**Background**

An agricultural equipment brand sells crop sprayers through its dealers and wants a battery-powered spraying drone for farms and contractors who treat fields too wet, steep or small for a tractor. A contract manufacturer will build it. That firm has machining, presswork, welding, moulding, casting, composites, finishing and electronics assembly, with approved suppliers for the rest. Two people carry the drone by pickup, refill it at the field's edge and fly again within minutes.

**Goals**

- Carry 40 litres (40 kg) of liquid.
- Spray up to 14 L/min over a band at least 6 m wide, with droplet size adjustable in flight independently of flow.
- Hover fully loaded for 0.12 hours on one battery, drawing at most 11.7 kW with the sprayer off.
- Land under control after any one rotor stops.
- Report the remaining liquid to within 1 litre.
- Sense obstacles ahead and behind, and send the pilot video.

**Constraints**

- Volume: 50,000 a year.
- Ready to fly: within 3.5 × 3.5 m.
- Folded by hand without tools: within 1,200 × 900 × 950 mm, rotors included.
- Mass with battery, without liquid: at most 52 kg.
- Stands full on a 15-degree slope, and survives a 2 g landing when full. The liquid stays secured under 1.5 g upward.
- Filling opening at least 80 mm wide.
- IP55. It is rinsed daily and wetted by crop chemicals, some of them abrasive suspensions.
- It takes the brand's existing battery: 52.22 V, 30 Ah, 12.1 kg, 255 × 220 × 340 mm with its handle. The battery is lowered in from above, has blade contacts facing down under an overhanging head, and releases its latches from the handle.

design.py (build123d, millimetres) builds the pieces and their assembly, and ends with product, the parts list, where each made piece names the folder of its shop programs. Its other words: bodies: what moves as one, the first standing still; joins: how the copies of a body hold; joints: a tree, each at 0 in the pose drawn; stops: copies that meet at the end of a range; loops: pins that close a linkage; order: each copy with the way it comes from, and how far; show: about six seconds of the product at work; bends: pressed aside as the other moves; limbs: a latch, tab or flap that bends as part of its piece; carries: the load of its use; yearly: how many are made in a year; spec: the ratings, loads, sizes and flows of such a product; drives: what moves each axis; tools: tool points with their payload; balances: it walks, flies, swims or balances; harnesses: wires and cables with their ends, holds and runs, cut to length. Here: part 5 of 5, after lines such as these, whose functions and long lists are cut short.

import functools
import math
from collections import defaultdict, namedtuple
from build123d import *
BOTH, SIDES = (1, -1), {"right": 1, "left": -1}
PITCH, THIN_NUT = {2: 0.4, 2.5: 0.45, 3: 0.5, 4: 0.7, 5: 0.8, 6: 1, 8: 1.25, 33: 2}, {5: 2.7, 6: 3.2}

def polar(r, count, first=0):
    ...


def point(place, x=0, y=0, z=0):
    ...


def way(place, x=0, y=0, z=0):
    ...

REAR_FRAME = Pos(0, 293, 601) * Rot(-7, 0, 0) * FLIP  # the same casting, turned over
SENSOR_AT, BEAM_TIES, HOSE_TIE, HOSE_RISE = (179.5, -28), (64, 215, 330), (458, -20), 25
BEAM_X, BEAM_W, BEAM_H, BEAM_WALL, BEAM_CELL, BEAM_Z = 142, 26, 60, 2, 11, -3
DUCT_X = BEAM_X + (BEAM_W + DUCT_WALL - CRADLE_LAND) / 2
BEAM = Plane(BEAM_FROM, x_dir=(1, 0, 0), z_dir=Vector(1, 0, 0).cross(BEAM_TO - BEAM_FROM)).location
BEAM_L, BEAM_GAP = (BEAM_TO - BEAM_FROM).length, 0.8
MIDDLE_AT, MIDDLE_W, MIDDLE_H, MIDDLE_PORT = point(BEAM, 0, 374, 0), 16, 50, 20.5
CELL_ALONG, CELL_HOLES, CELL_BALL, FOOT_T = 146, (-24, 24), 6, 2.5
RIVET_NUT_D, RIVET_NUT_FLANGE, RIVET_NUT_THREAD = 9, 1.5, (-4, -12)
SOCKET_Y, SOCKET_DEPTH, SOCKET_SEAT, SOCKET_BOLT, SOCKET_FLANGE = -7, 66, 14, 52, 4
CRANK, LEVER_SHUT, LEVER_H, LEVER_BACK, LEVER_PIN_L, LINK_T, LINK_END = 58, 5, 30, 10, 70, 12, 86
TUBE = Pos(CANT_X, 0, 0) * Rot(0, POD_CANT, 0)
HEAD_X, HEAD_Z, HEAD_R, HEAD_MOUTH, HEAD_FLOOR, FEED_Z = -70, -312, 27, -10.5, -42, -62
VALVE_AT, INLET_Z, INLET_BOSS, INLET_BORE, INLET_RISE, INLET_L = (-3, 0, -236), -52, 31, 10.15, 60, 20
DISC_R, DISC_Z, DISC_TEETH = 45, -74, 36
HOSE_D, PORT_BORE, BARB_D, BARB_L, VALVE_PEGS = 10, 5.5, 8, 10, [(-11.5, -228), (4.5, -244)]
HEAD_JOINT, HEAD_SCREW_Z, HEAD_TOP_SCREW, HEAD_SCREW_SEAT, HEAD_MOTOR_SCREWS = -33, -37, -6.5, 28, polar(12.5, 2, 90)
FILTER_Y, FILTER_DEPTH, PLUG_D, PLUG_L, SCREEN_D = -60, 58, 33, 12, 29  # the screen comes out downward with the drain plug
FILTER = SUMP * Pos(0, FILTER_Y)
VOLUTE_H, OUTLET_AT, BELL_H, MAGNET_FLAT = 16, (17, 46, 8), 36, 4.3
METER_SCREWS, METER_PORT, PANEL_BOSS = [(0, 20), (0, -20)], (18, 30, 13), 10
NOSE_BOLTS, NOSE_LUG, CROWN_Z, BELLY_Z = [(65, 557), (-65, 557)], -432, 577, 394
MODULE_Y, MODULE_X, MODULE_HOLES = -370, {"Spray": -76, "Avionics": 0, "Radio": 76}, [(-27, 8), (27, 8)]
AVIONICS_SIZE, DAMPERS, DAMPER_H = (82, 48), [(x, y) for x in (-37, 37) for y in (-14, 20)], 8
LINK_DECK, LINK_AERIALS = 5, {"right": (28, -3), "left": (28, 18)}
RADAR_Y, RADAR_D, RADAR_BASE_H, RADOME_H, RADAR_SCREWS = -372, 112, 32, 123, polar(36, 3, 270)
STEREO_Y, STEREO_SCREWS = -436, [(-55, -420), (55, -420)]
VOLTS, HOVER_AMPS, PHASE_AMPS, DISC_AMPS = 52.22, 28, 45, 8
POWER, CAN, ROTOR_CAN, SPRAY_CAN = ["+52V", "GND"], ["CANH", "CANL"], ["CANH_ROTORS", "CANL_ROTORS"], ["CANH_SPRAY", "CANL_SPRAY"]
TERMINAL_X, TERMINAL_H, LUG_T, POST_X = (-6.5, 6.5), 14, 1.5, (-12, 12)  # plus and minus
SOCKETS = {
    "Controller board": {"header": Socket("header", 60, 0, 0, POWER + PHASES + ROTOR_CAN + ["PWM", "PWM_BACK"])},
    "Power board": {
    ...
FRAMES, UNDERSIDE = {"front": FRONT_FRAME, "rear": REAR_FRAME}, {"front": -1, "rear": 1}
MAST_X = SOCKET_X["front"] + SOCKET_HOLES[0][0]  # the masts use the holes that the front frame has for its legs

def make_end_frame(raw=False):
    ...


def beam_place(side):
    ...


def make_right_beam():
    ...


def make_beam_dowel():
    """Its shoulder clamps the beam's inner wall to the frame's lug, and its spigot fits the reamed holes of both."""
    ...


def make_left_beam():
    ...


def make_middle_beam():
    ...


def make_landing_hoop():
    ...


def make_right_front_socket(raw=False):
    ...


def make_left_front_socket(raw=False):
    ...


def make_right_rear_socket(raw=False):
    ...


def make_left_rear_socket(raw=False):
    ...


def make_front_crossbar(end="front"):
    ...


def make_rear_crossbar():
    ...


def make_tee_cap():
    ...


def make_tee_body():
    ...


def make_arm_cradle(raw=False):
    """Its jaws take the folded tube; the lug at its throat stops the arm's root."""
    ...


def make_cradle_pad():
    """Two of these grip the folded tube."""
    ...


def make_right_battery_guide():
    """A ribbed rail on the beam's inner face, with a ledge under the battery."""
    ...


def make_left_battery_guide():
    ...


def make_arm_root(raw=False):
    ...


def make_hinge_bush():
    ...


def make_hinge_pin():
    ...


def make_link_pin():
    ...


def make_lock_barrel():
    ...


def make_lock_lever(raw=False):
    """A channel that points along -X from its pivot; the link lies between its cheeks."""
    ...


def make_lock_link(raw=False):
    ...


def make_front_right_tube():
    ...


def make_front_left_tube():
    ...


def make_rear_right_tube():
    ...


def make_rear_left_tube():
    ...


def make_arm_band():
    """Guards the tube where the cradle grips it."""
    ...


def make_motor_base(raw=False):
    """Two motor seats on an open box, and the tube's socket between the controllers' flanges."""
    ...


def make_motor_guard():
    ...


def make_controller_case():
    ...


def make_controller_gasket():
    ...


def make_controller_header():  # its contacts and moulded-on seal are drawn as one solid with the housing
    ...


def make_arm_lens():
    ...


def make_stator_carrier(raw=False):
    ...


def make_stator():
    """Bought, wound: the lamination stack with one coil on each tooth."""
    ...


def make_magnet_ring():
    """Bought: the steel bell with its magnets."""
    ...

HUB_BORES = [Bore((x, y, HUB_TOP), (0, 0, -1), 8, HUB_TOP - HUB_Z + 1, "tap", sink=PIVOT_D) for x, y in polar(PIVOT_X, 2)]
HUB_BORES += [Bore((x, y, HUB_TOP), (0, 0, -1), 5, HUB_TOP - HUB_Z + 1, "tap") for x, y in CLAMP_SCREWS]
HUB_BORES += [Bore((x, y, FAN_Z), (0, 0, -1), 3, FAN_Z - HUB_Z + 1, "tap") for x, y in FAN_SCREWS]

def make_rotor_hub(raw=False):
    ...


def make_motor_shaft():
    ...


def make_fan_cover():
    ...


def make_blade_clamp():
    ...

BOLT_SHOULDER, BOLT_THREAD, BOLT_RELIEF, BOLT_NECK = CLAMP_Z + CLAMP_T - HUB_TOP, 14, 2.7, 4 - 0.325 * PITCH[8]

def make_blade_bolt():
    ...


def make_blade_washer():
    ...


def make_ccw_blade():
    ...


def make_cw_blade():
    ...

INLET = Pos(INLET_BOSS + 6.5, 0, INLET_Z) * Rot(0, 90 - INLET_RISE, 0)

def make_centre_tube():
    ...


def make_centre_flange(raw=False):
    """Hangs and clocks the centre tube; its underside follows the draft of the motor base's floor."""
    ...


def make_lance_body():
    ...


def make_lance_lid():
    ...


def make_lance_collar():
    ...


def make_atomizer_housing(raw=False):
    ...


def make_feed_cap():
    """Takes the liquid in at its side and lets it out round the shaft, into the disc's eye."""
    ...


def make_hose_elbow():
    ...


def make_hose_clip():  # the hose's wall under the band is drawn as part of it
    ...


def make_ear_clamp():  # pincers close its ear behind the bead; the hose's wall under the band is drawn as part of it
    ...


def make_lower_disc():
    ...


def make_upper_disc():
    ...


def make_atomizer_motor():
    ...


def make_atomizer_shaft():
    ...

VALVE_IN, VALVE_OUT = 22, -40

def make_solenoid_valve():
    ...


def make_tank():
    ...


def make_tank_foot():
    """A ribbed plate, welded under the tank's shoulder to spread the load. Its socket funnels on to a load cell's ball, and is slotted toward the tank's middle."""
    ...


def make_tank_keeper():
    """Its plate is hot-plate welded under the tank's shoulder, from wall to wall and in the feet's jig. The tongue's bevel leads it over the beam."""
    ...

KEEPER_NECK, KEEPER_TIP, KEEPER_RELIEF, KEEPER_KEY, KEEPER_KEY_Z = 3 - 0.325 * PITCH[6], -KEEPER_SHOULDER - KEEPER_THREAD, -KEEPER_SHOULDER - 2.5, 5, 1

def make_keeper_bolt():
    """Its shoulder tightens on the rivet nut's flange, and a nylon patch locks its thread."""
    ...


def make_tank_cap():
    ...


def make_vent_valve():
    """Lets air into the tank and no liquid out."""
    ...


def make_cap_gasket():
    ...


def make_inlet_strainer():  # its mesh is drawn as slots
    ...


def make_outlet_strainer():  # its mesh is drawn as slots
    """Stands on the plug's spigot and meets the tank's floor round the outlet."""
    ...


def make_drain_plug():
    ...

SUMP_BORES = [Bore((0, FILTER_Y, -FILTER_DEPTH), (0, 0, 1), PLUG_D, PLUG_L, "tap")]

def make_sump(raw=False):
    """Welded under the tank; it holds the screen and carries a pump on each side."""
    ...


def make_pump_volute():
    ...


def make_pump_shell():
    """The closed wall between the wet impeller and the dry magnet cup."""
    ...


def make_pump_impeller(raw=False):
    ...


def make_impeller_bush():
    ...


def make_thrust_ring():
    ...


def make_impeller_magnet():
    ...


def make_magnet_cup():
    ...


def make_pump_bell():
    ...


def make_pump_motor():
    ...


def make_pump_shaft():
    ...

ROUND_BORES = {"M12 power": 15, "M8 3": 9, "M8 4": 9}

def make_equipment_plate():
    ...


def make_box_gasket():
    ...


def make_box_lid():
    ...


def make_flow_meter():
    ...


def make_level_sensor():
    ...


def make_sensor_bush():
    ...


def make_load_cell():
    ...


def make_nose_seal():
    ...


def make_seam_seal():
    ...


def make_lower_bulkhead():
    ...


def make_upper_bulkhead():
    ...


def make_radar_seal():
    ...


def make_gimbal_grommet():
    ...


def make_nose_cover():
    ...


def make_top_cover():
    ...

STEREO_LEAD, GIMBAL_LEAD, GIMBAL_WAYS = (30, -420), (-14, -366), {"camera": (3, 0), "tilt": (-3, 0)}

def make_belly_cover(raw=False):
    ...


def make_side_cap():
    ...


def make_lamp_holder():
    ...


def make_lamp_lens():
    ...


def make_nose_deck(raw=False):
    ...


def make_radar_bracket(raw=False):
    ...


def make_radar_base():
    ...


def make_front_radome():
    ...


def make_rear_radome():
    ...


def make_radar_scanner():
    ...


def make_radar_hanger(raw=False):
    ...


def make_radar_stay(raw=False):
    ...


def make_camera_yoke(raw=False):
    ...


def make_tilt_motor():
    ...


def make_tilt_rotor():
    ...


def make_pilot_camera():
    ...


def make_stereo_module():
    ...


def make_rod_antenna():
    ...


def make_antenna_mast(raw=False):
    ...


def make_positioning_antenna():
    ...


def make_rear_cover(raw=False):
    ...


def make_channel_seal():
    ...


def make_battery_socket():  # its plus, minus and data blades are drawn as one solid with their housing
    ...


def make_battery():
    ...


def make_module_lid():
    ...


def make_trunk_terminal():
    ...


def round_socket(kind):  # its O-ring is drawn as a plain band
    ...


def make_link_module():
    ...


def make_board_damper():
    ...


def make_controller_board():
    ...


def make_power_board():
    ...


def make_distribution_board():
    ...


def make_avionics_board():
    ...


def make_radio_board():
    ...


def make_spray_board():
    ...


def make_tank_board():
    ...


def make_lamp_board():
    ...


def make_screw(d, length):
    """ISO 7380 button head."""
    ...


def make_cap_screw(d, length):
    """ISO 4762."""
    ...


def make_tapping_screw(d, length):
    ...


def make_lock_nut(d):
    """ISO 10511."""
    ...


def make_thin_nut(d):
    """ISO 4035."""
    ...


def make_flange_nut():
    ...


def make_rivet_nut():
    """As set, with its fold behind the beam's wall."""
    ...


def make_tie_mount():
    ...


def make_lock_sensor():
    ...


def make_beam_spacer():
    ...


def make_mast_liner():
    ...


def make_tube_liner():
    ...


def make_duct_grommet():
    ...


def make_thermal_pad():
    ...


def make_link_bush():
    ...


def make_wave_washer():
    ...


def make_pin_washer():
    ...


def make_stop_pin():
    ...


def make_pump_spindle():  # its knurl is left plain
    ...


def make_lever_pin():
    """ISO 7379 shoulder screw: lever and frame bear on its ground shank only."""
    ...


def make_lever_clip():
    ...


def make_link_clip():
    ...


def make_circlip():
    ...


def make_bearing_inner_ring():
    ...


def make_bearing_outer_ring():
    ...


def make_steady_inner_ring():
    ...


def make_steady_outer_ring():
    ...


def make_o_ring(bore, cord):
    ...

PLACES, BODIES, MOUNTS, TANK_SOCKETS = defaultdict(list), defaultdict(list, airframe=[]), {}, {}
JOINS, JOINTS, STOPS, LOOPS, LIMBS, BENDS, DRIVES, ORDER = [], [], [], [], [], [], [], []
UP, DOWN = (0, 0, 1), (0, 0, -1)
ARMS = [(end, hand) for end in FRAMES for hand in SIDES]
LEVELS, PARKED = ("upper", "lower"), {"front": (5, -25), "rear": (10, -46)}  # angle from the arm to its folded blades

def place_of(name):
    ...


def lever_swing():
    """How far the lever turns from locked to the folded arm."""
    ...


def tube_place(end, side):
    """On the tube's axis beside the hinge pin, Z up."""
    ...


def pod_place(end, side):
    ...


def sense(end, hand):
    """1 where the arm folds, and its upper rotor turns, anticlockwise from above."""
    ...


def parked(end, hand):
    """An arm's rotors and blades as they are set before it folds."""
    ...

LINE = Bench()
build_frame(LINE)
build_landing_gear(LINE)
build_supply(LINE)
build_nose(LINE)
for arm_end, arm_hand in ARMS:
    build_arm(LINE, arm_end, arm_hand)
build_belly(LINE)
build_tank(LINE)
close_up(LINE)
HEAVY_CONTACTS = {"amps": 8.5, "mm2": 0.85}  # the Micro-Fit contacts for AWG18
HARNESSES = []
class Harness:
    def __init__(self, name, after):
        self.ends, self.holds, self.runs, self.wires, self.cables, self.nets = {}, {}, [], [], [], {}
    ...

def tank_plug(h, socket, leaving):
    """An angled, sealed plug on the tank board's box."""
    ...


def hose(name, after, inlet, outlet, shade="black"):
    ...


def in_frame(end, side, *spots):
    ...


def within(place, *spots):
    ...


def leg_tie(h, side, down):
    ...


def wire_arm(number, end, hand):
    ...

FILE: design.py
def wire_side(number, hand):
    """The trunk through a side beam, with its signal cables, and that side's lock sensors."""
    side, h = SIDES[hand], Harness(f"{hand} trunk", "@nose deck")
    walls = {"rear": h.leave_tail(side, "trunk"), "front": h.leave_nose(f"{hand} trunk")}
    mouth = [(146, 2, -4), (DUCT_X, 26, BEAM_Z)]
    h.run(walls["front"], *in_frame("front", side, *mouth), *(point(BEAM, side * DUCT_X, BEAM_L * k / 16) for k in range(1, 16, 2)), *in_frame("rear", side, *mouth[::-1]), walls["rear"],
          dressed=True, cover="ties")
    for pole, net in enumerate(POWER, 1):
        lugs = []
        for k, (end, wall) in enumerate(walls.items()):
            terminal = f"Trunk terminal-{4 * k + 2 * number + pole - 2}"
            x, y, _ = point(place_of(terminal).inverse(), *h.holds[wall]["at"])
            out = (x, y, 0) if end == "rear" else (side * 0.2, 1, 0)
            lugs.append(h.mate(f"{end} {net}", [net], terminal, (0, 0, TERMINAL_H), out, "ring M5", row=way(place_of(terminal), z=1), amps=180))
            h.run(lugs[-1], wall)
        h.wire(*lugs, "AWG6", 2 * HOVER_AMPS)
    cables = {"link": (("Distribution", f"{hand} link"), [(side * 82, -428, 490), (side * 116, -378, 488)], f"{hand} link", (80, -16, -17))}
    if hand == "left":
        cables["spray"] = (("Spray", "rear"), [(-108, -378, 487)], "spray", (74, -22, -17))
    for name, (front, points, rear, bend) in cables.items():
        h.run(h.plug(f"{name} front", *front, keyed="numbered sleeve"), *points, walls["front"])
        h.run(h.plug(f"{name} rear", "Power", rear, keyed="numbered sleeve"), *in_frame("rear", side, bend), walls["rear"])
        h.cable(f"{name} front", f"{name} rear", "0.08 screened twisted-pair cable", 3.4, 0.5)
    for k, (end, board, bend) in enumerate((("front", "Distribution", (side * 84, -385, 492)), ("rear", "Power", point(REAR_FRAME, side * 98, -10, -22)))):
        h = Harness(f"{end} {hand} lock sensor", "@nose deck")
        wall = h.leave_nose(f"{hand} lock") if end == "front" else h.leave_tail(side, "lock")
        h.run(h.plug("board", board, f"{hand} lock"), bend, wall, h.tie("tie", (side, end, -1), 3), h.lead("sensor", f"Lock sensor-{number + 2 * k}", (-5, 0, 8), (-1, 0, 0)))
        h.cable("board", "sensor", "0.14 cable", 3, 0.02)


def wire_load_cells():
    for number, (hand, side) in enumerate(SIDES.items(), 1):
        h = Harness(f"{hand} load cell", "@nose deck")
        tie = h.tie("tie", (side, BEAM_TIES[0]), 6)
        for cell in [hand] + ["middle"] * (hand == "left"):
            x = MODULE_X["Spray"] + SOCKETS["Spray board"][cell].x
            nose = [(x + 8, -384, 520), (60, -380, 545)] if hand == "right" else [(x - 12, -378, 515)]
            h.run(h.plug(cell, "Spray", cell, keyed="numbered sleeve"), *nose, h.leave_nose(f"{cell} cell"), (side * 145, -266, 517), tie)
            h.cable(cell, f"{cell} cell", "0.08 screened cable", 3, 0.02)
        h.run(tie, h.lead(f"{hand} cell", f"Load cell-{number}", (0, -17, 15), (0, -1, 0)))
    h.run(tie, point(beam_place(-1), -11, CELL_ALONG, BEAM_H / 2 + 6), *(h.tie(f"tie {y}", (-1, y), 4) for y in BEAM_TIES[1:]), (-125, MIDDLE_AT.Y, 602),
          h.lead("middle cell", "Load cell-3", (0, -17, 15), (0, -1, 0)))


def wire_nose():
    for board, name in (("Spray", "spray"), ("Avionics", "buses"), ("Avionics", "throttles"), ("Radio", "radio")):
        h = Harness(f"{name} jumper", "@nose deck")
        h.run(h.plug("hub", "Distribution", name), (SOCKETS["Distribution board"][name].x, -395, 476 + DAMPER_H * (board == "Avionics")), h.plug("module", board, name))
        h.wire("hub", "module", "AWG28", 0.4)
    h = Harness("front radar", "@front radar")
    h.run(h.plug("hub", "Distribution", "radar"), (10, -386, 520), h.lead("unit", "Radar scanner-2", (0, 0, 0), DOWN))
    h.cable("hub", "unit", "0.25 twisted-pair cable", 4.4, 1.5)
    for name, bend, lead in (("stereo", (28, -430, 420), ("Stereo module-1", (*STEREO_LEAD, BELLY_Z), UP)),
                             ("camera", (0, -360, 360), ("Pilot camera-1", (0, 13, 0), (0, 1, 0))), ("tilt", (-21, -366, 360), ("Tilt motor-1", (0, 15, 9), (0, 1, 0)))):
        h, x, floor = Harness(name, "@belly"), SOCKETS["Distribution board"][name].x, []
        if name in GIMBAL_WAYS:
            floor = [(x, -385, 420), h.hold("grommet", point(place_of("Gimbal grommet-1"), *GIMBAL_WAYS[name], 1.5), UP, by="Gimbal grommet-1")]
        h.run(h.plug("hub", "Distribution", name, keyed="numbered sleeve", fitted_in_place=bool(floor)), (x, -451, 473), (x, -459, 458), (x, -452, 436), *floor, bend,
              h.lead("unit", *lead), cover="twisted")
        h.wire("hub", "unit", "AWG28", 0.35)
    for number, (hand, side) in enumerate(SIDES.items(), 1):
        h = Harness(f"{hand} aerial", "@belly")
        points = [(120, -378, 432), (122, -374, 455)] if side > 0 else [(-80, -376, 426), (80, -374, 428), (122, -356, 440), (120, -353, 459)]
        h.run(h.lead("antenna", f"Rod antenna-{number}", (0, 0, 11), UP), *points,
              h.lead("radio", "Link module-1", (*LINK_AERIALS[hand], LINK_DECK + 1.2), UP, "U.FL", exit=(1, 0, 0)))
        h.cables.append({"kind": "coax 1.13", "d": 1.13, "from": "radio", "to": "antenna"})
        h = Harness(f"{hand} lamp", "Top cover-1")
        h.run(h.plug("hub", "Distribution", f"{hand} lamp"), (side * 92, -442, 500), h.plug("lamp", "Lamp", "hub", number, out=(0, 1, 0)), cover="twisted")
        h.wire("hub", "lamp", "AWG26", 0.15)


def wire_tail():
    for number, (hand, side) in enumerate(SIDES.items(), 1):
        h = Harness(f"{hand} mast", "@nose deck")
        h.run(h.plug("board", "Power", f"{hand} antenna", fitted_in_place=True), *in_frame("rear", side, (90, -22, -22)), h.leave_tail(side, "mast"),
              *in_frame("rear", side, (141, -22, -20), (MAST_X, SOCKET_Y, -34)), h.lead("antenna", f"Positioning antenna-{number}", (0, 0, 0), DOWN), cover="twisted")
        h.wire("board", "antenna", "AWG26", 0.1)
    h = Harness("rear radar", "Battery socket-1")
    h.run(h.plug("board", "Power", "radar", fitted_in_place=True), *in_frame("rear", 1, (48, -40, -20), (80, -66, -6)), h.leave_tail(1, "lead"),
          *(leg_tie(h, 1, down) for down in (110, 200, 290)), (168, 372, 200), (135, 388, 146), h.lead("radar", "Radar scanner-1", (0, 0, 0), DOWN))
    h.cable("board", "radar", "0.25 twisted-pair cable", 4.4, 1.5)
    h = Harness("tank lead", "@tank")
    h.run(h.plug("board", "Power", "tank", **HEAVY_CONTACTS), *in_frame("rear", -1, (46, -40, -20), (80, -66, -6)), h.leave_tail(-1, "lead"), leg_tie(h, -1, 100),
          (-160, 285, 400), (-165, 180, 335), tank_plug(h, "supply", (-1, 0, 0)))
    h.cable("board", "box", "0.75 twisted-pair cable", 6, 6)


def wire_sprayer():
    for name, socket, points, lead, *cable in (
            ("right pump", "right", [(-40, 146, 236), (60, 148, 232), (124, 95, 210)], ("Pump motor-1", (0, 27.3, 44), (0, 1, 0)), "0.5 cable", 4.8, 3),
            ("left pump", "left", [(-112, 105, 218)], ("Pump motor-2", (0, 27.3, 44), (0, 1, 0)), "0.5 cable", 4.8, 3),
            ("level sensor", "level", [(-42, 138, 262), (36, 134, 272)], ("Level sensor-1", (0, 0, 10), UP), "0.14 cable", 3, 0.02),
            ("flow meter", "meter", [(-34, 140, 270), (-12, 156, 300), (-2, 146, 328)], ("Flow meter-1", (0, 0, 2 * METER_PORT[2]), UP), "0.14 twisted-pair cable", 3.4, 0.1)):
        h = Harness(name, "@tank")
        h.run(tank_plug(h, socket, DOWN), *points, h.lead("unit", *lead))
        h.cable("box", "unit", *cable)
    x, y, z = METER_PORT
    for number, (hand, side) in enumerate(SIDES.items(), 1):
        valve, pod = f"Solenoid valve-{number}", pod_place("rear", side)
        h = hose(f"{hand} pump hose", "@tank", (f"Pump volute-{number}", OUTLET_AT, (0, 1, 0)), ("Flow meter-1", (-side * x, -y, z), (0, -1, 0)))
        h.run("in", (side * 31, 116, 250 - side * 8), "out")
        h = hose(f"{hand} arm hose", f"@{hand} head", ("Flow meter-1", (-side * x, y, z), (0, 1, 0)), (valve, (0, 0, VALVE_IN), UP))
        h.run("in", (side * 50, 100, 425), (side * 140, 104, 475), h.tie("tie", (side, "hose"), HOSE_D + 0.6))
        h.run("tie", *in_frame("rear", side, (205, 40, 4), (246, -10, -9)), *within(tube_place("rear", side), (77, 0, 9), (350, 0, 8)),
              h.hold("pod", point(pod * TUBE, 4, 0, 16), way(pod * TUBE, 1), by="tape", on=f"Motor base-{2 + number}"), cover="braid")
        h.run("pod", *within(pod, (-16, 0, 0), (-2.8, 0, -40), (-2.8, 0, -120)), "out")
        h = hose(f"{hand} lance hose", f"@{hand} head", (valve, (0, 0, VALVE_OUT), DOWN), (f"Hose elbow-{number}", point(INLET, z=INLET_L), way(INLET, z=1)), "clear")
        h.run("in", "out")


for arm_number, (arm_end, arm_hand) in enumerate(ARMS, 1):
    wire_arm(arm_number, arm_end, arm_hand)
for side_number, side_hand in enumerate(SIDES, 1):
    wire_side(side_number, side_hand)
wire_load_cells()
wire_nose()
wire_tail()
wire_sprayer()


# ---- Pieces
NYLON, CASTING, EXTRUSION, STAINLESS = "PA6-GF30", "aluminium A380", "aluminium 6063-T6", "stainless steel 304"
BLACK, CHARCOAL, GREY, BLUE, COATED = "#1d1f21 plastic", "#3c4145 plastic", "#a9adb0 plastic", "#2733cf plastic", "#1b1d1f paint"

MADE = {
    (CASTING, COATED): ["End frame", "Arm root", "Motor base", "Lock lever", "Rotor hub", "Blade clamp"],
    (CASTING, "#2c3033 paint"): ["Controller case", "Module lid", "Nose deck", "Radar bracket"],
    (CASTING, "aluminium"): ["Stator carrier", "Centre flange"],
    (EXTRUSION, COATED): ["Right beam", "Left beam", "Middle beam", "Landing hoop", "Front crossbar", "Rear crossbar"],
    (EXTRUSION, "black anodised aluminium"): ["Centre tube"],
    ("aluminium 7075-T6", "black anodised aluminium"): ["Beam dowel"],
    (NYLON, BLACK): ["Right front socket", "Left front socket", "Right rear socket", "Left rear socket", "Tee body", "Tee cap",
                     "Arm cradle", "Right battery guide", "Left battery guide",
                     "Fan cover", "Lance body", "Lance lid", "Lance collar", "Atomizer housing", "Feed cap", "Pump bell",
                     "Radar hanger", "Radar stay", "Camera yoke", "Box lid"],
    (NYLON, "#383e42 plastic"): ["CCW blade", "CW blade"],
    ("PP", CHARCOAL): ["Motor guard", "Tank cap"],
    ("PPS-GF40", BLACK): ["Pump volute", "Pump shell", "Pump impeller"],
    ("acetal (POM)", BLACK): ["Upper disc", "Lower disc"],
    ("HDPE", "#eef0ee plastic"): ["Tank"],
    ("HDPE", BLACK): ["Sump", "Equipment plate", "Tank foot", "Tank keeper"],
    ("ASA", BLUE): ["Nose cover", "Top cover", "Belly cover"],
    ("ASA", GREY): ["Front radome", "Antenna mast"],
    ("ASA", "#69737a plastic"): ["Rear radome", "Radar base"],
    ("ASA", CHARCOAL): ["Side cap", "Lamp holder", "Rear cover"],
    ("PC", "#ff2a2a plastic"): ["Red lens"],
    ("PC", "#22f08a plastic"): ["Green lens"],
    ("PA6", "#e8dfc4 plastic"): ["Blade washer"],
    ("rubber EPDM", "black rubber"): ["Cradle pad"],
    ("foam", "black rubber"): ["Controller gasket", "Box gasket", "Upper bulkhead", "Lower bulkhead", "Radar seal", "Channel seal"],
    ("rubber FKM", "black rubber"): ["Cap gasket"],
    ("sintered bronze", "bronze"): ["Hinge bush"],
    ("sintered stainless steel", "stainless steel"): ["Lock link"],
    (STAINLESS, "stainless steel"): ["Hinge pin", "Link pin", "Lock barrel", "Blade bolt", "Keeper bolt"],
    ("stainless steel 303", "stainless steel"): ["Motor shaft"],
    ("FR4", "green"): ["Controller board", "Power board", "Distribution board", "Avionics board", "Radio board", "Spray board", "Tank board", "Lamp board"],
}


def thread(d, start, end, at=(0, 0), male=False, pitch=None):
    return {"male": male, "d": d, "pitch": pitch or PITCH[d], "from": [*at, start], "to": [*at, end]}


def tapped(bores):
    return [{"male": False, "d": b.d, "pitch": PITCH[b.d], "from": b.at, "to": Vector(b.at) + Vector(b.along) * b.depth} for b in bores if b.kind == "tap"]


def bought(name, finish, material, grams, **more):
    return {"bought": name, "finish": finish, "material": material, "grams": grams, **more}


MOTOR = "frameless brushless outrunner motor 10033, 48 rpm/V, 52 V 4000 W"
PUMP_MOTOR = "sealed brushless pump motor with driver, IP67, 52 V 160 W"
DISC_MOTOR = "sealed brushless atomizer motor with driver and face gasket, IP67, 52 V 420 W, current limited to 8 A"
STEADY = "sealed thin-section ball bearing R1212, 19.05 x 25.4 x 3.97"
GIMBAL_MOTOR = "gimbal motor with driver and Hall encoder, 12 V 3 W"
PIECES = {name: {"folder": "arm_lens" if "lens" in name else name.lower().replace(" ", "_"), "material": material, "finish": finish}
          for (material, finish), names in MADE.items() for name in names}
PIECES["Blade bolt"]["threads"] = [thread(8, -BOLT_SHOULDER - BOLT_THREAD, -BOLT_SHOULDER - BOLT_RELIEF, male=True)]
PIECES["Keeper bolt"]["threads"] = [thread(6, KEEPER_TIP, KEEPER_RELIEF, male=True)]
PIECES["Rotor hub"]["threads"] = tapped(HUB_BORES)
PIECES["Sump"]["threads"] = tapped(SUMP_BORES)
PIECES |= {
    **{f"{end.title()} {hand} tube": bought(f"carbon fibre tube 50 x 45, cut and drilled, {end} {hand}", "#26292c plastic", "carbon fibre", grams)
       for end, grams in (("front", 335), ("rear", 310)) for hand in SIDES},
    "Arm band": bought("heat-shrink sleeve 50 x 1 x 32", BLACK, "HDPE", 5),
    "Stator": bought(MOTOR, "copper", "copper", 740),
    "Magnet ring": bought(MOTOR, "#585c60 paint", "steel", 440),
    "Pump motor": bought(PUMP_MOTOR, COATED, "aluminium", 230, threads=[thread(3, 0, 7, at) for at in HEAD_MOTOR_SCREWS]),
    "Pump shaft": bought(PUMP_MOTOR, "stainless steel", "stainless steel", 7),
    "Atomizer motor": bought(DISC_MOTOR, COATED, "aluminium", 165, threads=[thread(3, 0, 7, at) for at in HEAD_MOTOR_SCREWS]),
    "Atomizer shaft": bought(DISC_MOTOR, "stainless steel", "stainless steel", 22, threads=[thread(5, DISC_Z - 14, DISC_Z + 3, male=True)]),
    "Tilt motor": bought(GIMBAL_MOTOR, COATED, "aluminium", 30, threads=[thread(3, 0, 6.5, at) for at in polar(8, 2)]),
    "Tilt rotor": bought(GIMBAL_MOTOR, COATED, "aluminium", 15),
    "Magnet cup": bought("magnetic coupling, outer rotor 40 x 28, bore 6", "zinc steel", "steel", 110),
    "Impeller magnet": bought("encapsulated neodymium ring magnet 22 x 10 x 16, D bore", BLACK, "neodymium", 30),
    "Solenoid valve": bought("solenoid valve, normally shut, FKM seat, 12 V 5 W", BLACK, "PP", 85),
    "Hose elbow": bought("stem elbow 60 degrees, 10 mm stem and 8 mm barb", BLACK, "PA6", 3),
    "Ear clamp": bought("stepless one-ear hose clamp 11.3 mm", "stainless steel", STAINLESS, 1.2, set=True),
    "Hose clip": bought("spring band hose clip 10 mm", "stainless steel", "stainless spring steel 301", 1.5),
    "Tie mount": bought("fir-tree cable tie mount for a 4.8 mm hole", BLACK, "PA6", 0.5),
    "Lock sensor": bought("inductive proximity sensor 10 x 10, 4 mm range, 3.3 V 0.05 W", BLACK, "plastic", 4, threads=[thread(3, 0, 7)]),
    "Flow meter": bought("two-channel electromagnetic flow meter, CAN, 12 V 1 W", BLACK, "PP", 140),
    "Level sensor": bought("low-level sensor, 12 mm stem, 12 V 0.1 W", BLACK, "PP", 25),
    "Load cell": bought("load cell 50 kg with ball button, 3.3 V", COATED, "aluminium", 45),
    "Inlet strainer": bought("mesh basket strainer 100 x 80 with FKM-faced rim", "stainless steel", "stainless steel 316", 60),
    "Outlet strainer": bought("50-mesh filter screen 29 x 46", "stainless steel", "stainless steel 316", 9),
    "Drain plug": bought("wing plug M33 x 2 with screen spigot and O-ring groove", BLACK, "PP", 14, threads=[thread(PLUG_D, 0, PLUG_L, male=True)]),
    "Radar scanner": bought("phased-array radar module 24 GHz, CAN, 12 V 18 W", "aluminium", "aluminium", 480, threads=[thread(4, 0, 9, at) for at in RADAR_SCREWS]),
    "Stereo module": bought("stereo vision module, two camera pairs, 12 V 4 W", CHARCOAL, "aluminium", 150, threads=[thread(3, BELLY_Z, BELLY_Z - 7, at) for at in STEREO_SCREWS]),
    "Pilot camera": bought("pilot camera module, 12 V 2 W", CHARCOAL, "aluminium", 40),
    "Rod antenna": bought("rod antenna 2.4 and 5.8 GHz, M6 bulkhead", BLACK, "plastic", 14, threads=[thread(6, 11, 0.5, male=True)]),
    "Positioning antenna": bought("RTK helix antenna with receiver and compass, CAN, 12 V 1 W", GREY, "ASA", 45),
    "Lamp lens": bought("LED collimator lens 20", "white plastic", "acrylic", 2),
    "Battery socket": bought("multi-pole blade battery socket with solder posts and cover seal, 60 V 400 A, 700 A for 10 s", BLACK, "copper", 280),
    "Trunk terminal": bought("solder-pin screw terminal M5, 10 x 10 x 14, 180 A", "tin", "brass", 10, threads=[thread(5, TERMINAL_H, 3)]),
    "Controller header": bought("sealed right-angle board header, five 5 mm bullet sockets 100 A and a moulded-in signal lead, IP67", BLACK, "PA6", 22),
    **{f"Socket {kind}": bought(f"board-mount {kind} socket with O-ring, IP67, 60 V", "stainless steel", "brass", bore - 5) for kind, bore in ROUND_BORES.items()},
    "Link module": bought("control and video link module 2.4 and 5.8 GHz with amplifiers, video encoder, heat sink and two U.FL sockets, 3.3 V 5 W", "aluminium", "aluminium", 24),
    "Board damper": bought("silicone vibration mount M3 7 x 8, male and female, 4 N/mm", "black rubber", "silicone", 1.4, threads=[thread(3, -6, 0, male=True), thread(3, DAMPER_H, DAMPER_H - 4)]),
    "Nose seal": bought("self-adhesive EPDM sponge tape 2.5 x 1, 840 long", "black rubber", "foam", 0.6),
    "Seam seal": bought("self-adhesive EPDM sponge tape 2.5 x 1, 100 long", "black rubber", "foam", 0.1),
    "Gimbal grommet": bought("slit two-way grommet for a 16 mm hole", "black rubber", "rubber EPDM", 1.5),
    "Sealing screw M3x10": bought("button head sealing screw M3 x 10 with O-ring", "stainless steel", "stainless steel", 0.7, threads=[thread(3, -10, 0, male=True)]),
    "Battery": bought("lithium-ion battery pack 14S 52.22 V 30 Ah with BMS protection, fuse, thermistor, power switch and latch release", CHARCOAL, "plastic", 12100),
    "Bearing outer ring": {"bought": "BEARING 6805"},  # sealed on both sides
    "Bearing inner ring": {"bought": "BEARING 6805"},
    "Steady outer ring": bought(STEADY, "stainless steel", "stainless steel", 2.5),
    "Steady inner ring": bought(STEADY, "stainless steel", "stainless steel", 1.5),
    "Circlip": bought("circlip DIN 471 25 x 1.2", "stainless steel", "stainless spring steel 301", 2, flexible=True),
    "Link clip": {"bought": "DIN6799 5"},
    "Lever pin": bought("shoulder screw ISO 7379 8 x 70, M6", "stainless steel", "stainless steel", 35, threads=[thread(6, -LEVER_PIN_L, -LEVER_PIN_L - 11, male=True)]),
    "Lever clip": bought("spring clip for 8 mm rod, 30 N to pull off", "stainless steel", "stainless spring steel 301", 1.6, flexible=True),
    "Cap screw M5x35": bought("socket cap screw M5 x 35, A4-80, fully threaded", "stainless steel", "stainless steel", 6, threads=[thread(5, 0, -35, male=True)]),
    "Flange nut": bought("serrated flange nut DIN 6923 M6", "stainless steel", "stainless steel", 3.3, threads=[thread(6, 0, 6)]),
    "Rivet nut": bought("flat-head blind rivet nut M6, knurled, grip 0.5 to 3", "stainless steel", STAINLESS, 4.5, set=True, threads=[thread(6, *RIVET_NUT_THREAD)]),
    "Stop pin": bought("hardened oversize dowel pin 8.04 x 70", "stainless steel", "stainless steel 420", 27),
    "Pump spindle": bought("ground, hard-chromed spindle 4 x 38 with one knurled end", "stainless steel", "stainless steel 316", 3.8),
    "Impeller bush": bought("carbon-graphite plain bearing bush 4 x 6 x 25", BLACK, "carbon", 0.7),
    "Thrust ring": bought("alumina thrust washer 4 x 8 x 1", "white plastic", "ceramic", 0.15),
    "Beam spacer": bought("spacer sleeve 10 x 6.3 x 25", "black anodised aluminium", "aluminium 7075-T6", 3.3),
    "Pin washer": bought("wide washer ISO 7093 6", "stainless steel", "stainless steel", 3),
    "Wave washer": bought("wave spring washer 10.5 x 22 x 0.3, three waves, 1.9 free", "stainless steel", "stainless spring steel 301", 0.7, flexible=True),
    "Link bush": bought("PTFE-lined plain bush 6 x 8 x 12", "bronze", "bronze", 2),
    "Mast liner": bought("snap bushing for a 9 mm hole", BLACK, "PA6", 0.2),
    "Tube liner": bought("insulating bushing for 3/4 inch tube", BLACK, "PA6", 0.2),
    "Duct grommet": bought("rubber grommet for a 21 x 26 opening", "black rubber", "rubber EPDM", 0.8),
    "Thermal pad": bought("self-adhesive insulating thermal gap pad 36 x 32 x 1.5, 5 W/mK", GREY, "silicone rubber", 5),
    "Vent valve": bought("umbrella valve 22 mm, opens at 5 mbar", "black rubber", "rubber FKM", 1),
    "Sensor bush": bought("tank grommet 12 x 16", "black rubber", "rubber FKM", 2),
    "Head seal": {"bought": "ORING 45x2", "material": "rubber FKM"},
    "Volute seal": {"bought": "ORING 44x2", "material": "rubber FKM"},
    "Drain seal": {"bought": "ORING 35x2.5", "material": "rubber FKM"},
    "Inlet seal": {"bought": "ORING 20x2", "material": "rubber FKM"},
}
# Machine screws are A4-80. Those without a lock nut, and the blade bolts, go in with thread locker, which is not listed as a join
STANDARDS = {"Screw": "ISO7380", "Cap screw": "ISO4762", "Tapping screw": "TAPPING", "Lock nut": "ISO10511", "Thin nut": "ISO4035"}
PIECES |= {name: {"bought": f"{STANDARDS[kind]} {size}", "finish": "stainless steel"} for name in PLACES if name not in PIECES
           for kind, _, size in [name.rpartition(" ")] if kind in STANDARDS}

SPRAYING = {"camera tilt": 80} | {f"{hand} {unit}": 2160 for hand in SIDES for unit in ("atomizer", "pump")}
SPRAYING |= {f"{end} {hand} {level} rotor": sense(end, hand) * 1080 for end, hand in ARMS for level in LEVELS}  # the lower axes point down
STOWED = {name: angle for arm in ARMS for name, angle in parked(*arm).items()}
SHOW = [
    {"move": SPRAYING, "seconds": 3, "steady": True},
    {"move": {"camera tilt": 0} | {name: spun + STOWED[name] - 360 * (spun < 0) for name, spun in SPRAYING.items() if name in STOWED}, "seconds": 0.8},
    {"move": {name: angle for name, angle in STOWED.items() if "blade" in name}, "seconds": 0.8},
    *({"move": {f"{end} {hand} lock": lever_swing() for hand in SIDES}, "seconds": 1.2} for end in FRAMES),
]
FLOWS = [{"of": "water", "bar": 2, "in": point(FILTER, z=-10), "out": point(volute, *OUTLET_AT) - way(volute, y=2), "bore": 5} for volute in PLACES["Pump volute"]]
FLOWS += [{"of": "water", "bar": 0, "in": point(head * INLET, z=INLET_L - 2), "out": point(head, 8, 0, FEED_Z - 4), "bore": 4} for head in PLACES["Feed cap"]]

if __name__ == "__main__":
    def copies(name, piece):
        return [at * piece for at in PLACES[name]]

    assembly = Compound(children=[
        *copies("End frame", make_end_frame()),  # End frame
        *copies("Right beam", make_right_beam()),  # Right beam
        *copies("Left beam", make_left_beam()),  # Left beam
        *copies("Middle beam", make_middle_beam()),  # Middle beam
        *copies("Beam dowel", make_beam_dowel()),  # Beam dowel
        *copies("Flange nut", make_flange_nut()),  # Flange nut
        *copies("Beam spacer", make_beam_spacer()),  # Beam spacer
        *copies("Rivet nut", make_rivet_nut()),  # Rivet nut
        *copies("Load cell", make_load_cell()),  # Load cell
        *copies("Right battery guide", make_right_battery_guide()),  # Right battery guide
        *copies("Left battery guide", make_left_battery_guide()),  # Left battery guide
        *copies("Tie mount", make_tie_mount()),  # Tie mount
        *copies("Lock sensor", make_lock_sensor()),  # Lock sensor
        *copies("Duct grommet", make_duct_grommet()),  # Duct grommet
        *copies("Landing hoop", make_landing_hoop()),  # Landing hoop
        *copies("Right front socket", make_right_front_socket()),  # Right front socket
        *copies("Right rear socket", make_right_rear_socket()),  # Right rear socket
        *copies("Left front socket", make_left_front_socket()),  # Left front socket
        *copies("Left rear socket", make_left_rear_socket()),  # Left rear socket
        *copies("Tee body", make_tee_body()),  # Tee body
        *copies("Tee cap", make_tee_cap()),  # Tee cap
        *copies("Front crossbar", make_front_crossbar()),  # Front crossbar
        *copies("Radar base", make_radar_base()),  # Radar base
        *copies("Radar scanner", make_radar_scanner()),  # Radar scanner
        *copies("Radar hanger", make_radar_hanger()),  # Radar hanger
        *copies("Rear radome", make_rear_radome()),  # Rear radome
        *copies("Radar stay", make_radar_stay()),  # Radar stay
        *copies("Rear crossbar", make_rear_crossbar()),  # Rear crossbar
        *copies("Power board", make_power_board()),  # Power board
        *copies("Battery socket", make_battery_socket()),  # Battery socket
        *copies("Mast liner", make_mast_liner()),  # Mast liner
        *copies("Antenna mast", make_antenna_mast()),  # Antenna mast
        *copies("Positioning antenna", make_positioning_antenna()),  # Positioning antenna
        *copies("Nose deck", make_nose_deck()),  # Nose deck
        *copies("Distribution board", make_distribution_board()),  # Distribution board
        *copies("Spray board", make_spray_board()),  # Spray board
        *copies("Module lid", make_module_lid()),  # Module lid
        *copies("Socket M8 4", round_socket("M8 4")),  # Socket M8 4
        *copies("Socket M8 3", round_socket("M8 3")),  # Socket M8 3
        *copies("Socket M12 power", round_socket("M12 power")),  # Socket M12 power
        *copies("Gimbal grommet", make_gimbal_grommet()),  # Gimbal grommet
        *copies("Seam seal", make_seam_seal()),  # Seam seal
        *copies("Nose seal", make_nose_seal()),  # Nose seal
        *copies("Board damper", make_board_damper()),  # Board damper
        *copies("Link module", make_link_module()),  # Link module
        *copies("Trunk terminal", make_trunk_terminal()),  # Trunk terminal
        *copies("Controller header", make_controller_header()),  # Controller header
        *copies("Box lid", make_box_lid()),  # Box lid
        *copies("Avionics board", make_avionics_board()),  # Avionics board
        *copies("Radio board", make_radio_board()),  # Radio board
        *copies("Radar bracket", make_radar_bracket()),  # Radar bracket
        *copies("Front radome", make_front_radome()),  # Front radome
        *copies("Arm root", make_arm_root()),  # Arm root
        *copies("Hinge bush", make_hinge_bush()),  # Hinge bush
        *copies("Front right tube", make_front_right_tube()),  # Front right tube
        *copies("Motor base", make_motor_base()),  # Motor base
        *copies("Stator carrier", make_stator_carrier()),  # Stator carrier
        *copies("Stator", make_stator()),  # Stator
        *copies("Bearing outer ring", make_bearing_outer_ring()),  # Bearing outer ring
        *copies("Bearing inner ring", make_bearing_inner_ring()),  # Bearing inner ring
        *copies("Rotor hub", make_rotor_hub()),  # Rotor hub
        *copies("Motor shaft", make_motor_shaft()),  # Motor shaft
        *copies("Magnet ring", make_magnet_ring()),  # Magnet ring
        *copies("Fan cover", make_fan_cover()),  # Fan cover
        *copies("Circlip", make_circlip()),  # Circlip
        *copies("Blade washer", make_blade_washer()),  # Blade washer
        *copies("CW blade", make_cw_blade()),  # CW blade
        *copies("Wave washer", make_wave_washer()),  # Wave washer
        *copies("Blade clamp", make_blade_clamp()),  # Blade clamp
        *copies("Blade bolt", make_blade_bolt()),  # Blade bolt
        *copies("CCW blade", make_ccw_blade()),  # CCW blade
        *copies("Thermal pad", make_thermal_pad()),  # Thermal pad
        *copies("Controller board", make_controller_board()),  # Controller board
        *copies("Arm cradle", make_arm_cradle()),  # Arm cradle
        *copies("Cradle pad", make_cradle_pad()),  # Cradle pad
        *copies("Hinge pin", make_hinge_pin()),  # Hinge pin
        *copies("Pin washer", make_pin_washer()),  # Pin washer
        *copies("Stop pin", make_stop_pin()),  # Stop pin
        *copies("Lock barrel", make_lock_barrel()),  # Lock barrel
        *copies("Lock lever", make_lock_lever()),  # Lock lever
        *copies("Lever clip", make_lever_clip()),  # Lever clip
        *copies("Lever pin", make_lever_pin()),  # Lever pin
        *copies("Lock link", make_lock_link()),  # Lock link
        *copies("Link bush", make_link_bush()),  # Link bush
        *copies("Link pin", make_link_pin()),  # Link pin
        *copies("Link clip", make_link_clip()),  # Link clip
        *copies("Front left tube", make_front_left_tube()),  # Front left tube
        *copies("Rear right tube", make_rear_right_tube()),  # Rear right tube
        *copies("Centre flange", make_centre_flange()),  # Centre flange
        *copies("Steady outer ring", make_steady_outer_ring()),  # Steady outer ring
        *copies("Steady inner ring", make_steady_inner_ring()),  # Steady inner ring
        *copies("Centre tube", make_centre_tube()),  # Centre tube
        *copies("Tube liner", make_tube_liner()),  # Tube liner
        *copies("Lance body", make_lance_body()),  # Lance body
        *copies("Solenoid valve", make_solenoid_valve()),  # Solenoid valve
        *copies("Hose clip", make_hose_clip()),  # Hose clip
        *copies("Ear clamp", make_ear_clamp()),  # Ear clamp
        *copies("Atomizer housing", make_atomizer_housing()),  # Atomizer housing
        *copies("Atomizer motor", make_atomizer_motor()),  # Atomizer motor
        *copies("Atomizer shaft", make_atomizer_shaft()),  # Atomizer shaft
        *copies("Head seal", make_o_ring(45, 2)),  # Head seal
        *copies("Feed cap", make_feed_cap()),  # Feed cap
        *copies("Hose elbow", make_hose_elbow()),  # Hose elbow
        *copies("Upper disc", make_upper_disc()),  # Upper disc
        *copies("Lower disc", make_lower_disc()),  # Lower disc
        *copies("Lance lid", make_lance_lid()),  # Lance lid
        *copies("Lance collar", make_lance_collar()),  # Lance collar
        *copies("Rear left tube", make_rear_left_tube()),  # Rear left tube
        *copies("Arm band", make_arm_band()),  # Arm band
        *copies("Tilt motor", make_tilt_motor()),  # Tilt motor
        *copies("Tilt rotor", make_tilt_rotor()),  # Tilt rotor
        *copies("Pilot camera", make_pilot_camera()),  # Pilot camera
        *copies("Camera yoke", make_camera_yoke()),  # Camera yoke
        *copies("Belly cover", make_belly_cover()),  # Belly cover
        *copies("Stereo module", make_stereo_module()),  # Stereo module
        *copies("Rod antenna", make_rod_antenna()),  # Rod antenna
        *copies("Side cap", make_side_cap()),  # Side cap
        *copies("Sump", make_sump()),  # Sump
        *copies("Outlet strainer", make_outlet_strainer()),  # Outlet strainer
        *copies("Drain plug", make_drain_plug()),  # Drain plug
        *copies("Drain seal", make_o_ring(35, 2.5)),  # Drain seal
        *copies("Pump motor", make_pump_motor()),  # Pump motor
        *copies("Pump shaft", make_pump_shaft()),  # Pump shaft
        *copies("Pump bell", make_pump_bell()),  # Pump bell
        *copies("Magnet cup", make_magnet_cup()),  # Magnet cup
        *copies("Pump shell", make_pump_shell()),  # Pump shell
        *copies("Pump spindle", make_pump_spindle()),  # Pump spindle
        *copies("Thrust ring", make_thrust_ring()),  # Thrust ring
        *copies("Impeller magnet", make_impeller_magnet()),  # Impeller magnet
        *copies("Pump impeller", make_pump_impeller()),  # Pump impeller
        *copies("Impeller bush", make_impeller_bush()),  # Impeller bush
        *copies("Volute seal", make_o_ring(44, 2)),  # Volute seal
        *copies("Pump volute", make_pump_volute()),  # Pump volute
        *copies("Inlet seal", make_o_ring(20, 2)),  # Inlet seal
        *copies("Tank", make_tank()),  # Tank
        *copies("Tank foot", make_tank_foot()),  # Tank foot
        *copies("Tank keeper", make_tank_keeper()),  # Tank keeper
        *copies("Keeper bolt", make_keeper_bolt()),  # Keeper bolt
        *copies("Equipment plate", make_equipment_plate()),  # Equipment plate
        *copies("Sensor bush", make_sensor_bush()),  # Sensor bush
        *copies("Level sensor", make_level_sensor()),  # Level sensor
        *copies("Flow meter", make_flow_meter()),  # Flow meter
        *copies("Tank board", make_tank_board()),  # Tank board
        *copies("Inlet strainer", make_inlet_strainer()),  # Inlet strainer
        *copies("Tank cap", make_tank_cap()),  # Tank cap
        *copies("Cap gasket", make_cap_gasket()),  # Cap gasket
        *copies("Channel seal", make_channel_seal()),  # Channel seal
        *copies("Radar seal", make_radar_seal()),  # Radar seal
        *copies("Upper bulkhead", make_upper_bulkhead()),  # Upper bulkhead
        *copies("Lower bulkhead", make_lower_bulkhead()),  # Lower bulkhead
        *copies("Box gasket", make_box_gasket()),  # Box gasket
        *copies("Controller gasket", make_controller_gasket()),  # Controller gasket
        *copies("Vent valve", make_vent_valve()),  # Vent valve
        *copies("Controller case", make_controller_case()),  # Controller case
        *copies("Red lens", make_arm_lens()),  # Red lens
        *copies("Motor guard", make_motor_guard()),  # Motor guard
        *copies("Green lens", make_arm_lens()),  # Green lens
        *copies("Rear cover", make_rear_cover()),  # Rear cover
        *copies("Top cover", make_top_cover()),  # Top cover
        *copies("Nose cover", make_nose_cover()),  # Nose cover
        *copies("Lamp holder", make_lamp_holder()),  # Lamp holder
        *copies("Lamp lens", make_lamp_lens()),  # Lamp lens
        *copies("Lamp board", make_lamp_board()),  # Lamp board
        *copies("Battery", make_battery()),  # Battery
        *copies("Cap screw M4x10", make_cap_screw(4, 10)),  # Cap screw M4x10
        *copies("Cap screw M5x10", make_cap_screw(5, 10)),  # Cap screw M5x10
        *copies("Cap screw M5x35", make_cap_screw(5, 35)),  # Cap screw M5x35
        *copies("Lock nut M4", make_lock_nut(4)),  # Lock nut M4
        *copies("Lock nut M5", make_lock_nut(5)),  # Lock nut M5
        *copies("Lock nut M6", make_lock_nut(6)),  # Lock nut M6
        *copies("Screw M3x10", make_screw(3, 10)),  # Screw M3x10
        *copies("Screw M3x12", make_screw(3, 12)),  # Screw M3x12
        *copies("Sealing screw M3x10", make_screw(3, 10)),  # Sealing screw M3x10
        *copies("Screw M3x20", make_screw(3, 20)),  # Screw M3x20
        *copies("Lock nut M3", make_lock_nut(3)),  # Lock nut M3
        *copies("Screw M3x5", make_screw(3, 5)),  # Screw M3x5
        *copies("Screw M3x8", make_screw(3, 8)),  # Screw M3x8
        *copies("Screw M4x10", make_screw(4, 10)),  # Screw M4x10
        *copies("Screw M4x12", make_screw(4, 12)),  # Screw M4x12
        *copies("Screw M4x40", make_screw(4, 40)),  # Screw M4x40
        *copies("Screw M4x8", make_screw(4, 8)),  # Screw M4x8
        *copies("Screw M5x35", make_screw(5, 35)),  # Screw M5x35
        *copies("Screw M5x10", make_screw(5, 10)),  # Screw M5x10
        *copies("Screw M6x12", make_screw(6, 12)),  # Screw M6x12
        *copies("Screw M6x45", make_screw(6, 45)),  # Screw M6x45
        *copies("Tapping screw 2.9x13", make_tapping_screw(2.9, 13)),  # Tapping screw 2.9x13
        *copies("Tapping screw 2.9x32", make_tapping_screw(2.9, 32)),  # Tapping screw 2.9x32
        *copies("Tapping screw 2.9x9.5", make_tapping_screw(2.9, 9.5)),  # Tapping screw 2.9x9.5
        *copies("Tapping screw 2.9x6.5", make_tapping_screw(2.9, 6.5)),  # Tapping screw 2.9x6.5
        *copies("Tapping screw 3.5x32", make_tapping_screw(3.5, 32)),  # Tapping screw 3.5x32
        *copies("Tapping screw 4.2x16", make_tapping_screw(4.2, 16)),  # Tapping screw 4.2x16
        *copies("Tapping screw 4.2x9.5", make_tapping_screw(4.2, 9.5)),  # Tapping screw 4.2x9.5
        *copies("Thin nut M5", make_thin_nut(5)),  # Thin nut M5
        *copies("Thin nut M6", make_thin_nut(6)),  # Thin nut M6
    ])

product = {
    "name": "Coaxial crop-spraying drone, 40 L",
    "yearly": 50000,
    "pieces": PIECES,
    "bodies": BODIES,
    "joins": JOINS,
    "joints": JOINTS,
    "stops": STOPS,
    "loops": LOOPS,
    "limbs": LIMBS,
    "bends": BENDS,
    "drives": DRIVES,
    "harnesses": HARNESSES,
    "order": ORDER,
    "show": SHOW,
    "balances": True,
    "tools": [{"on": "Tank-1", "at": [0, -60, 520], "payload_kg": 40}],
    "carries": [{"on": ["Tank-1"], "newtons": 400}],
    # At 92 kg it hovers near 1,260 rpm; 18 N m at 1,800 rpm lift twice that, and only a motor without blades reaches 2,500.
    # Each pump sends 8 L/min to its disc at 1.2 bar.
    "spec": {"grams": 52000, "volts": VOLTS, "watts": round(8 * HOVER_AMPS * VOLTS, -2), "run_hours": 0.12, "ip": 55, "flows": FLOWS},
}
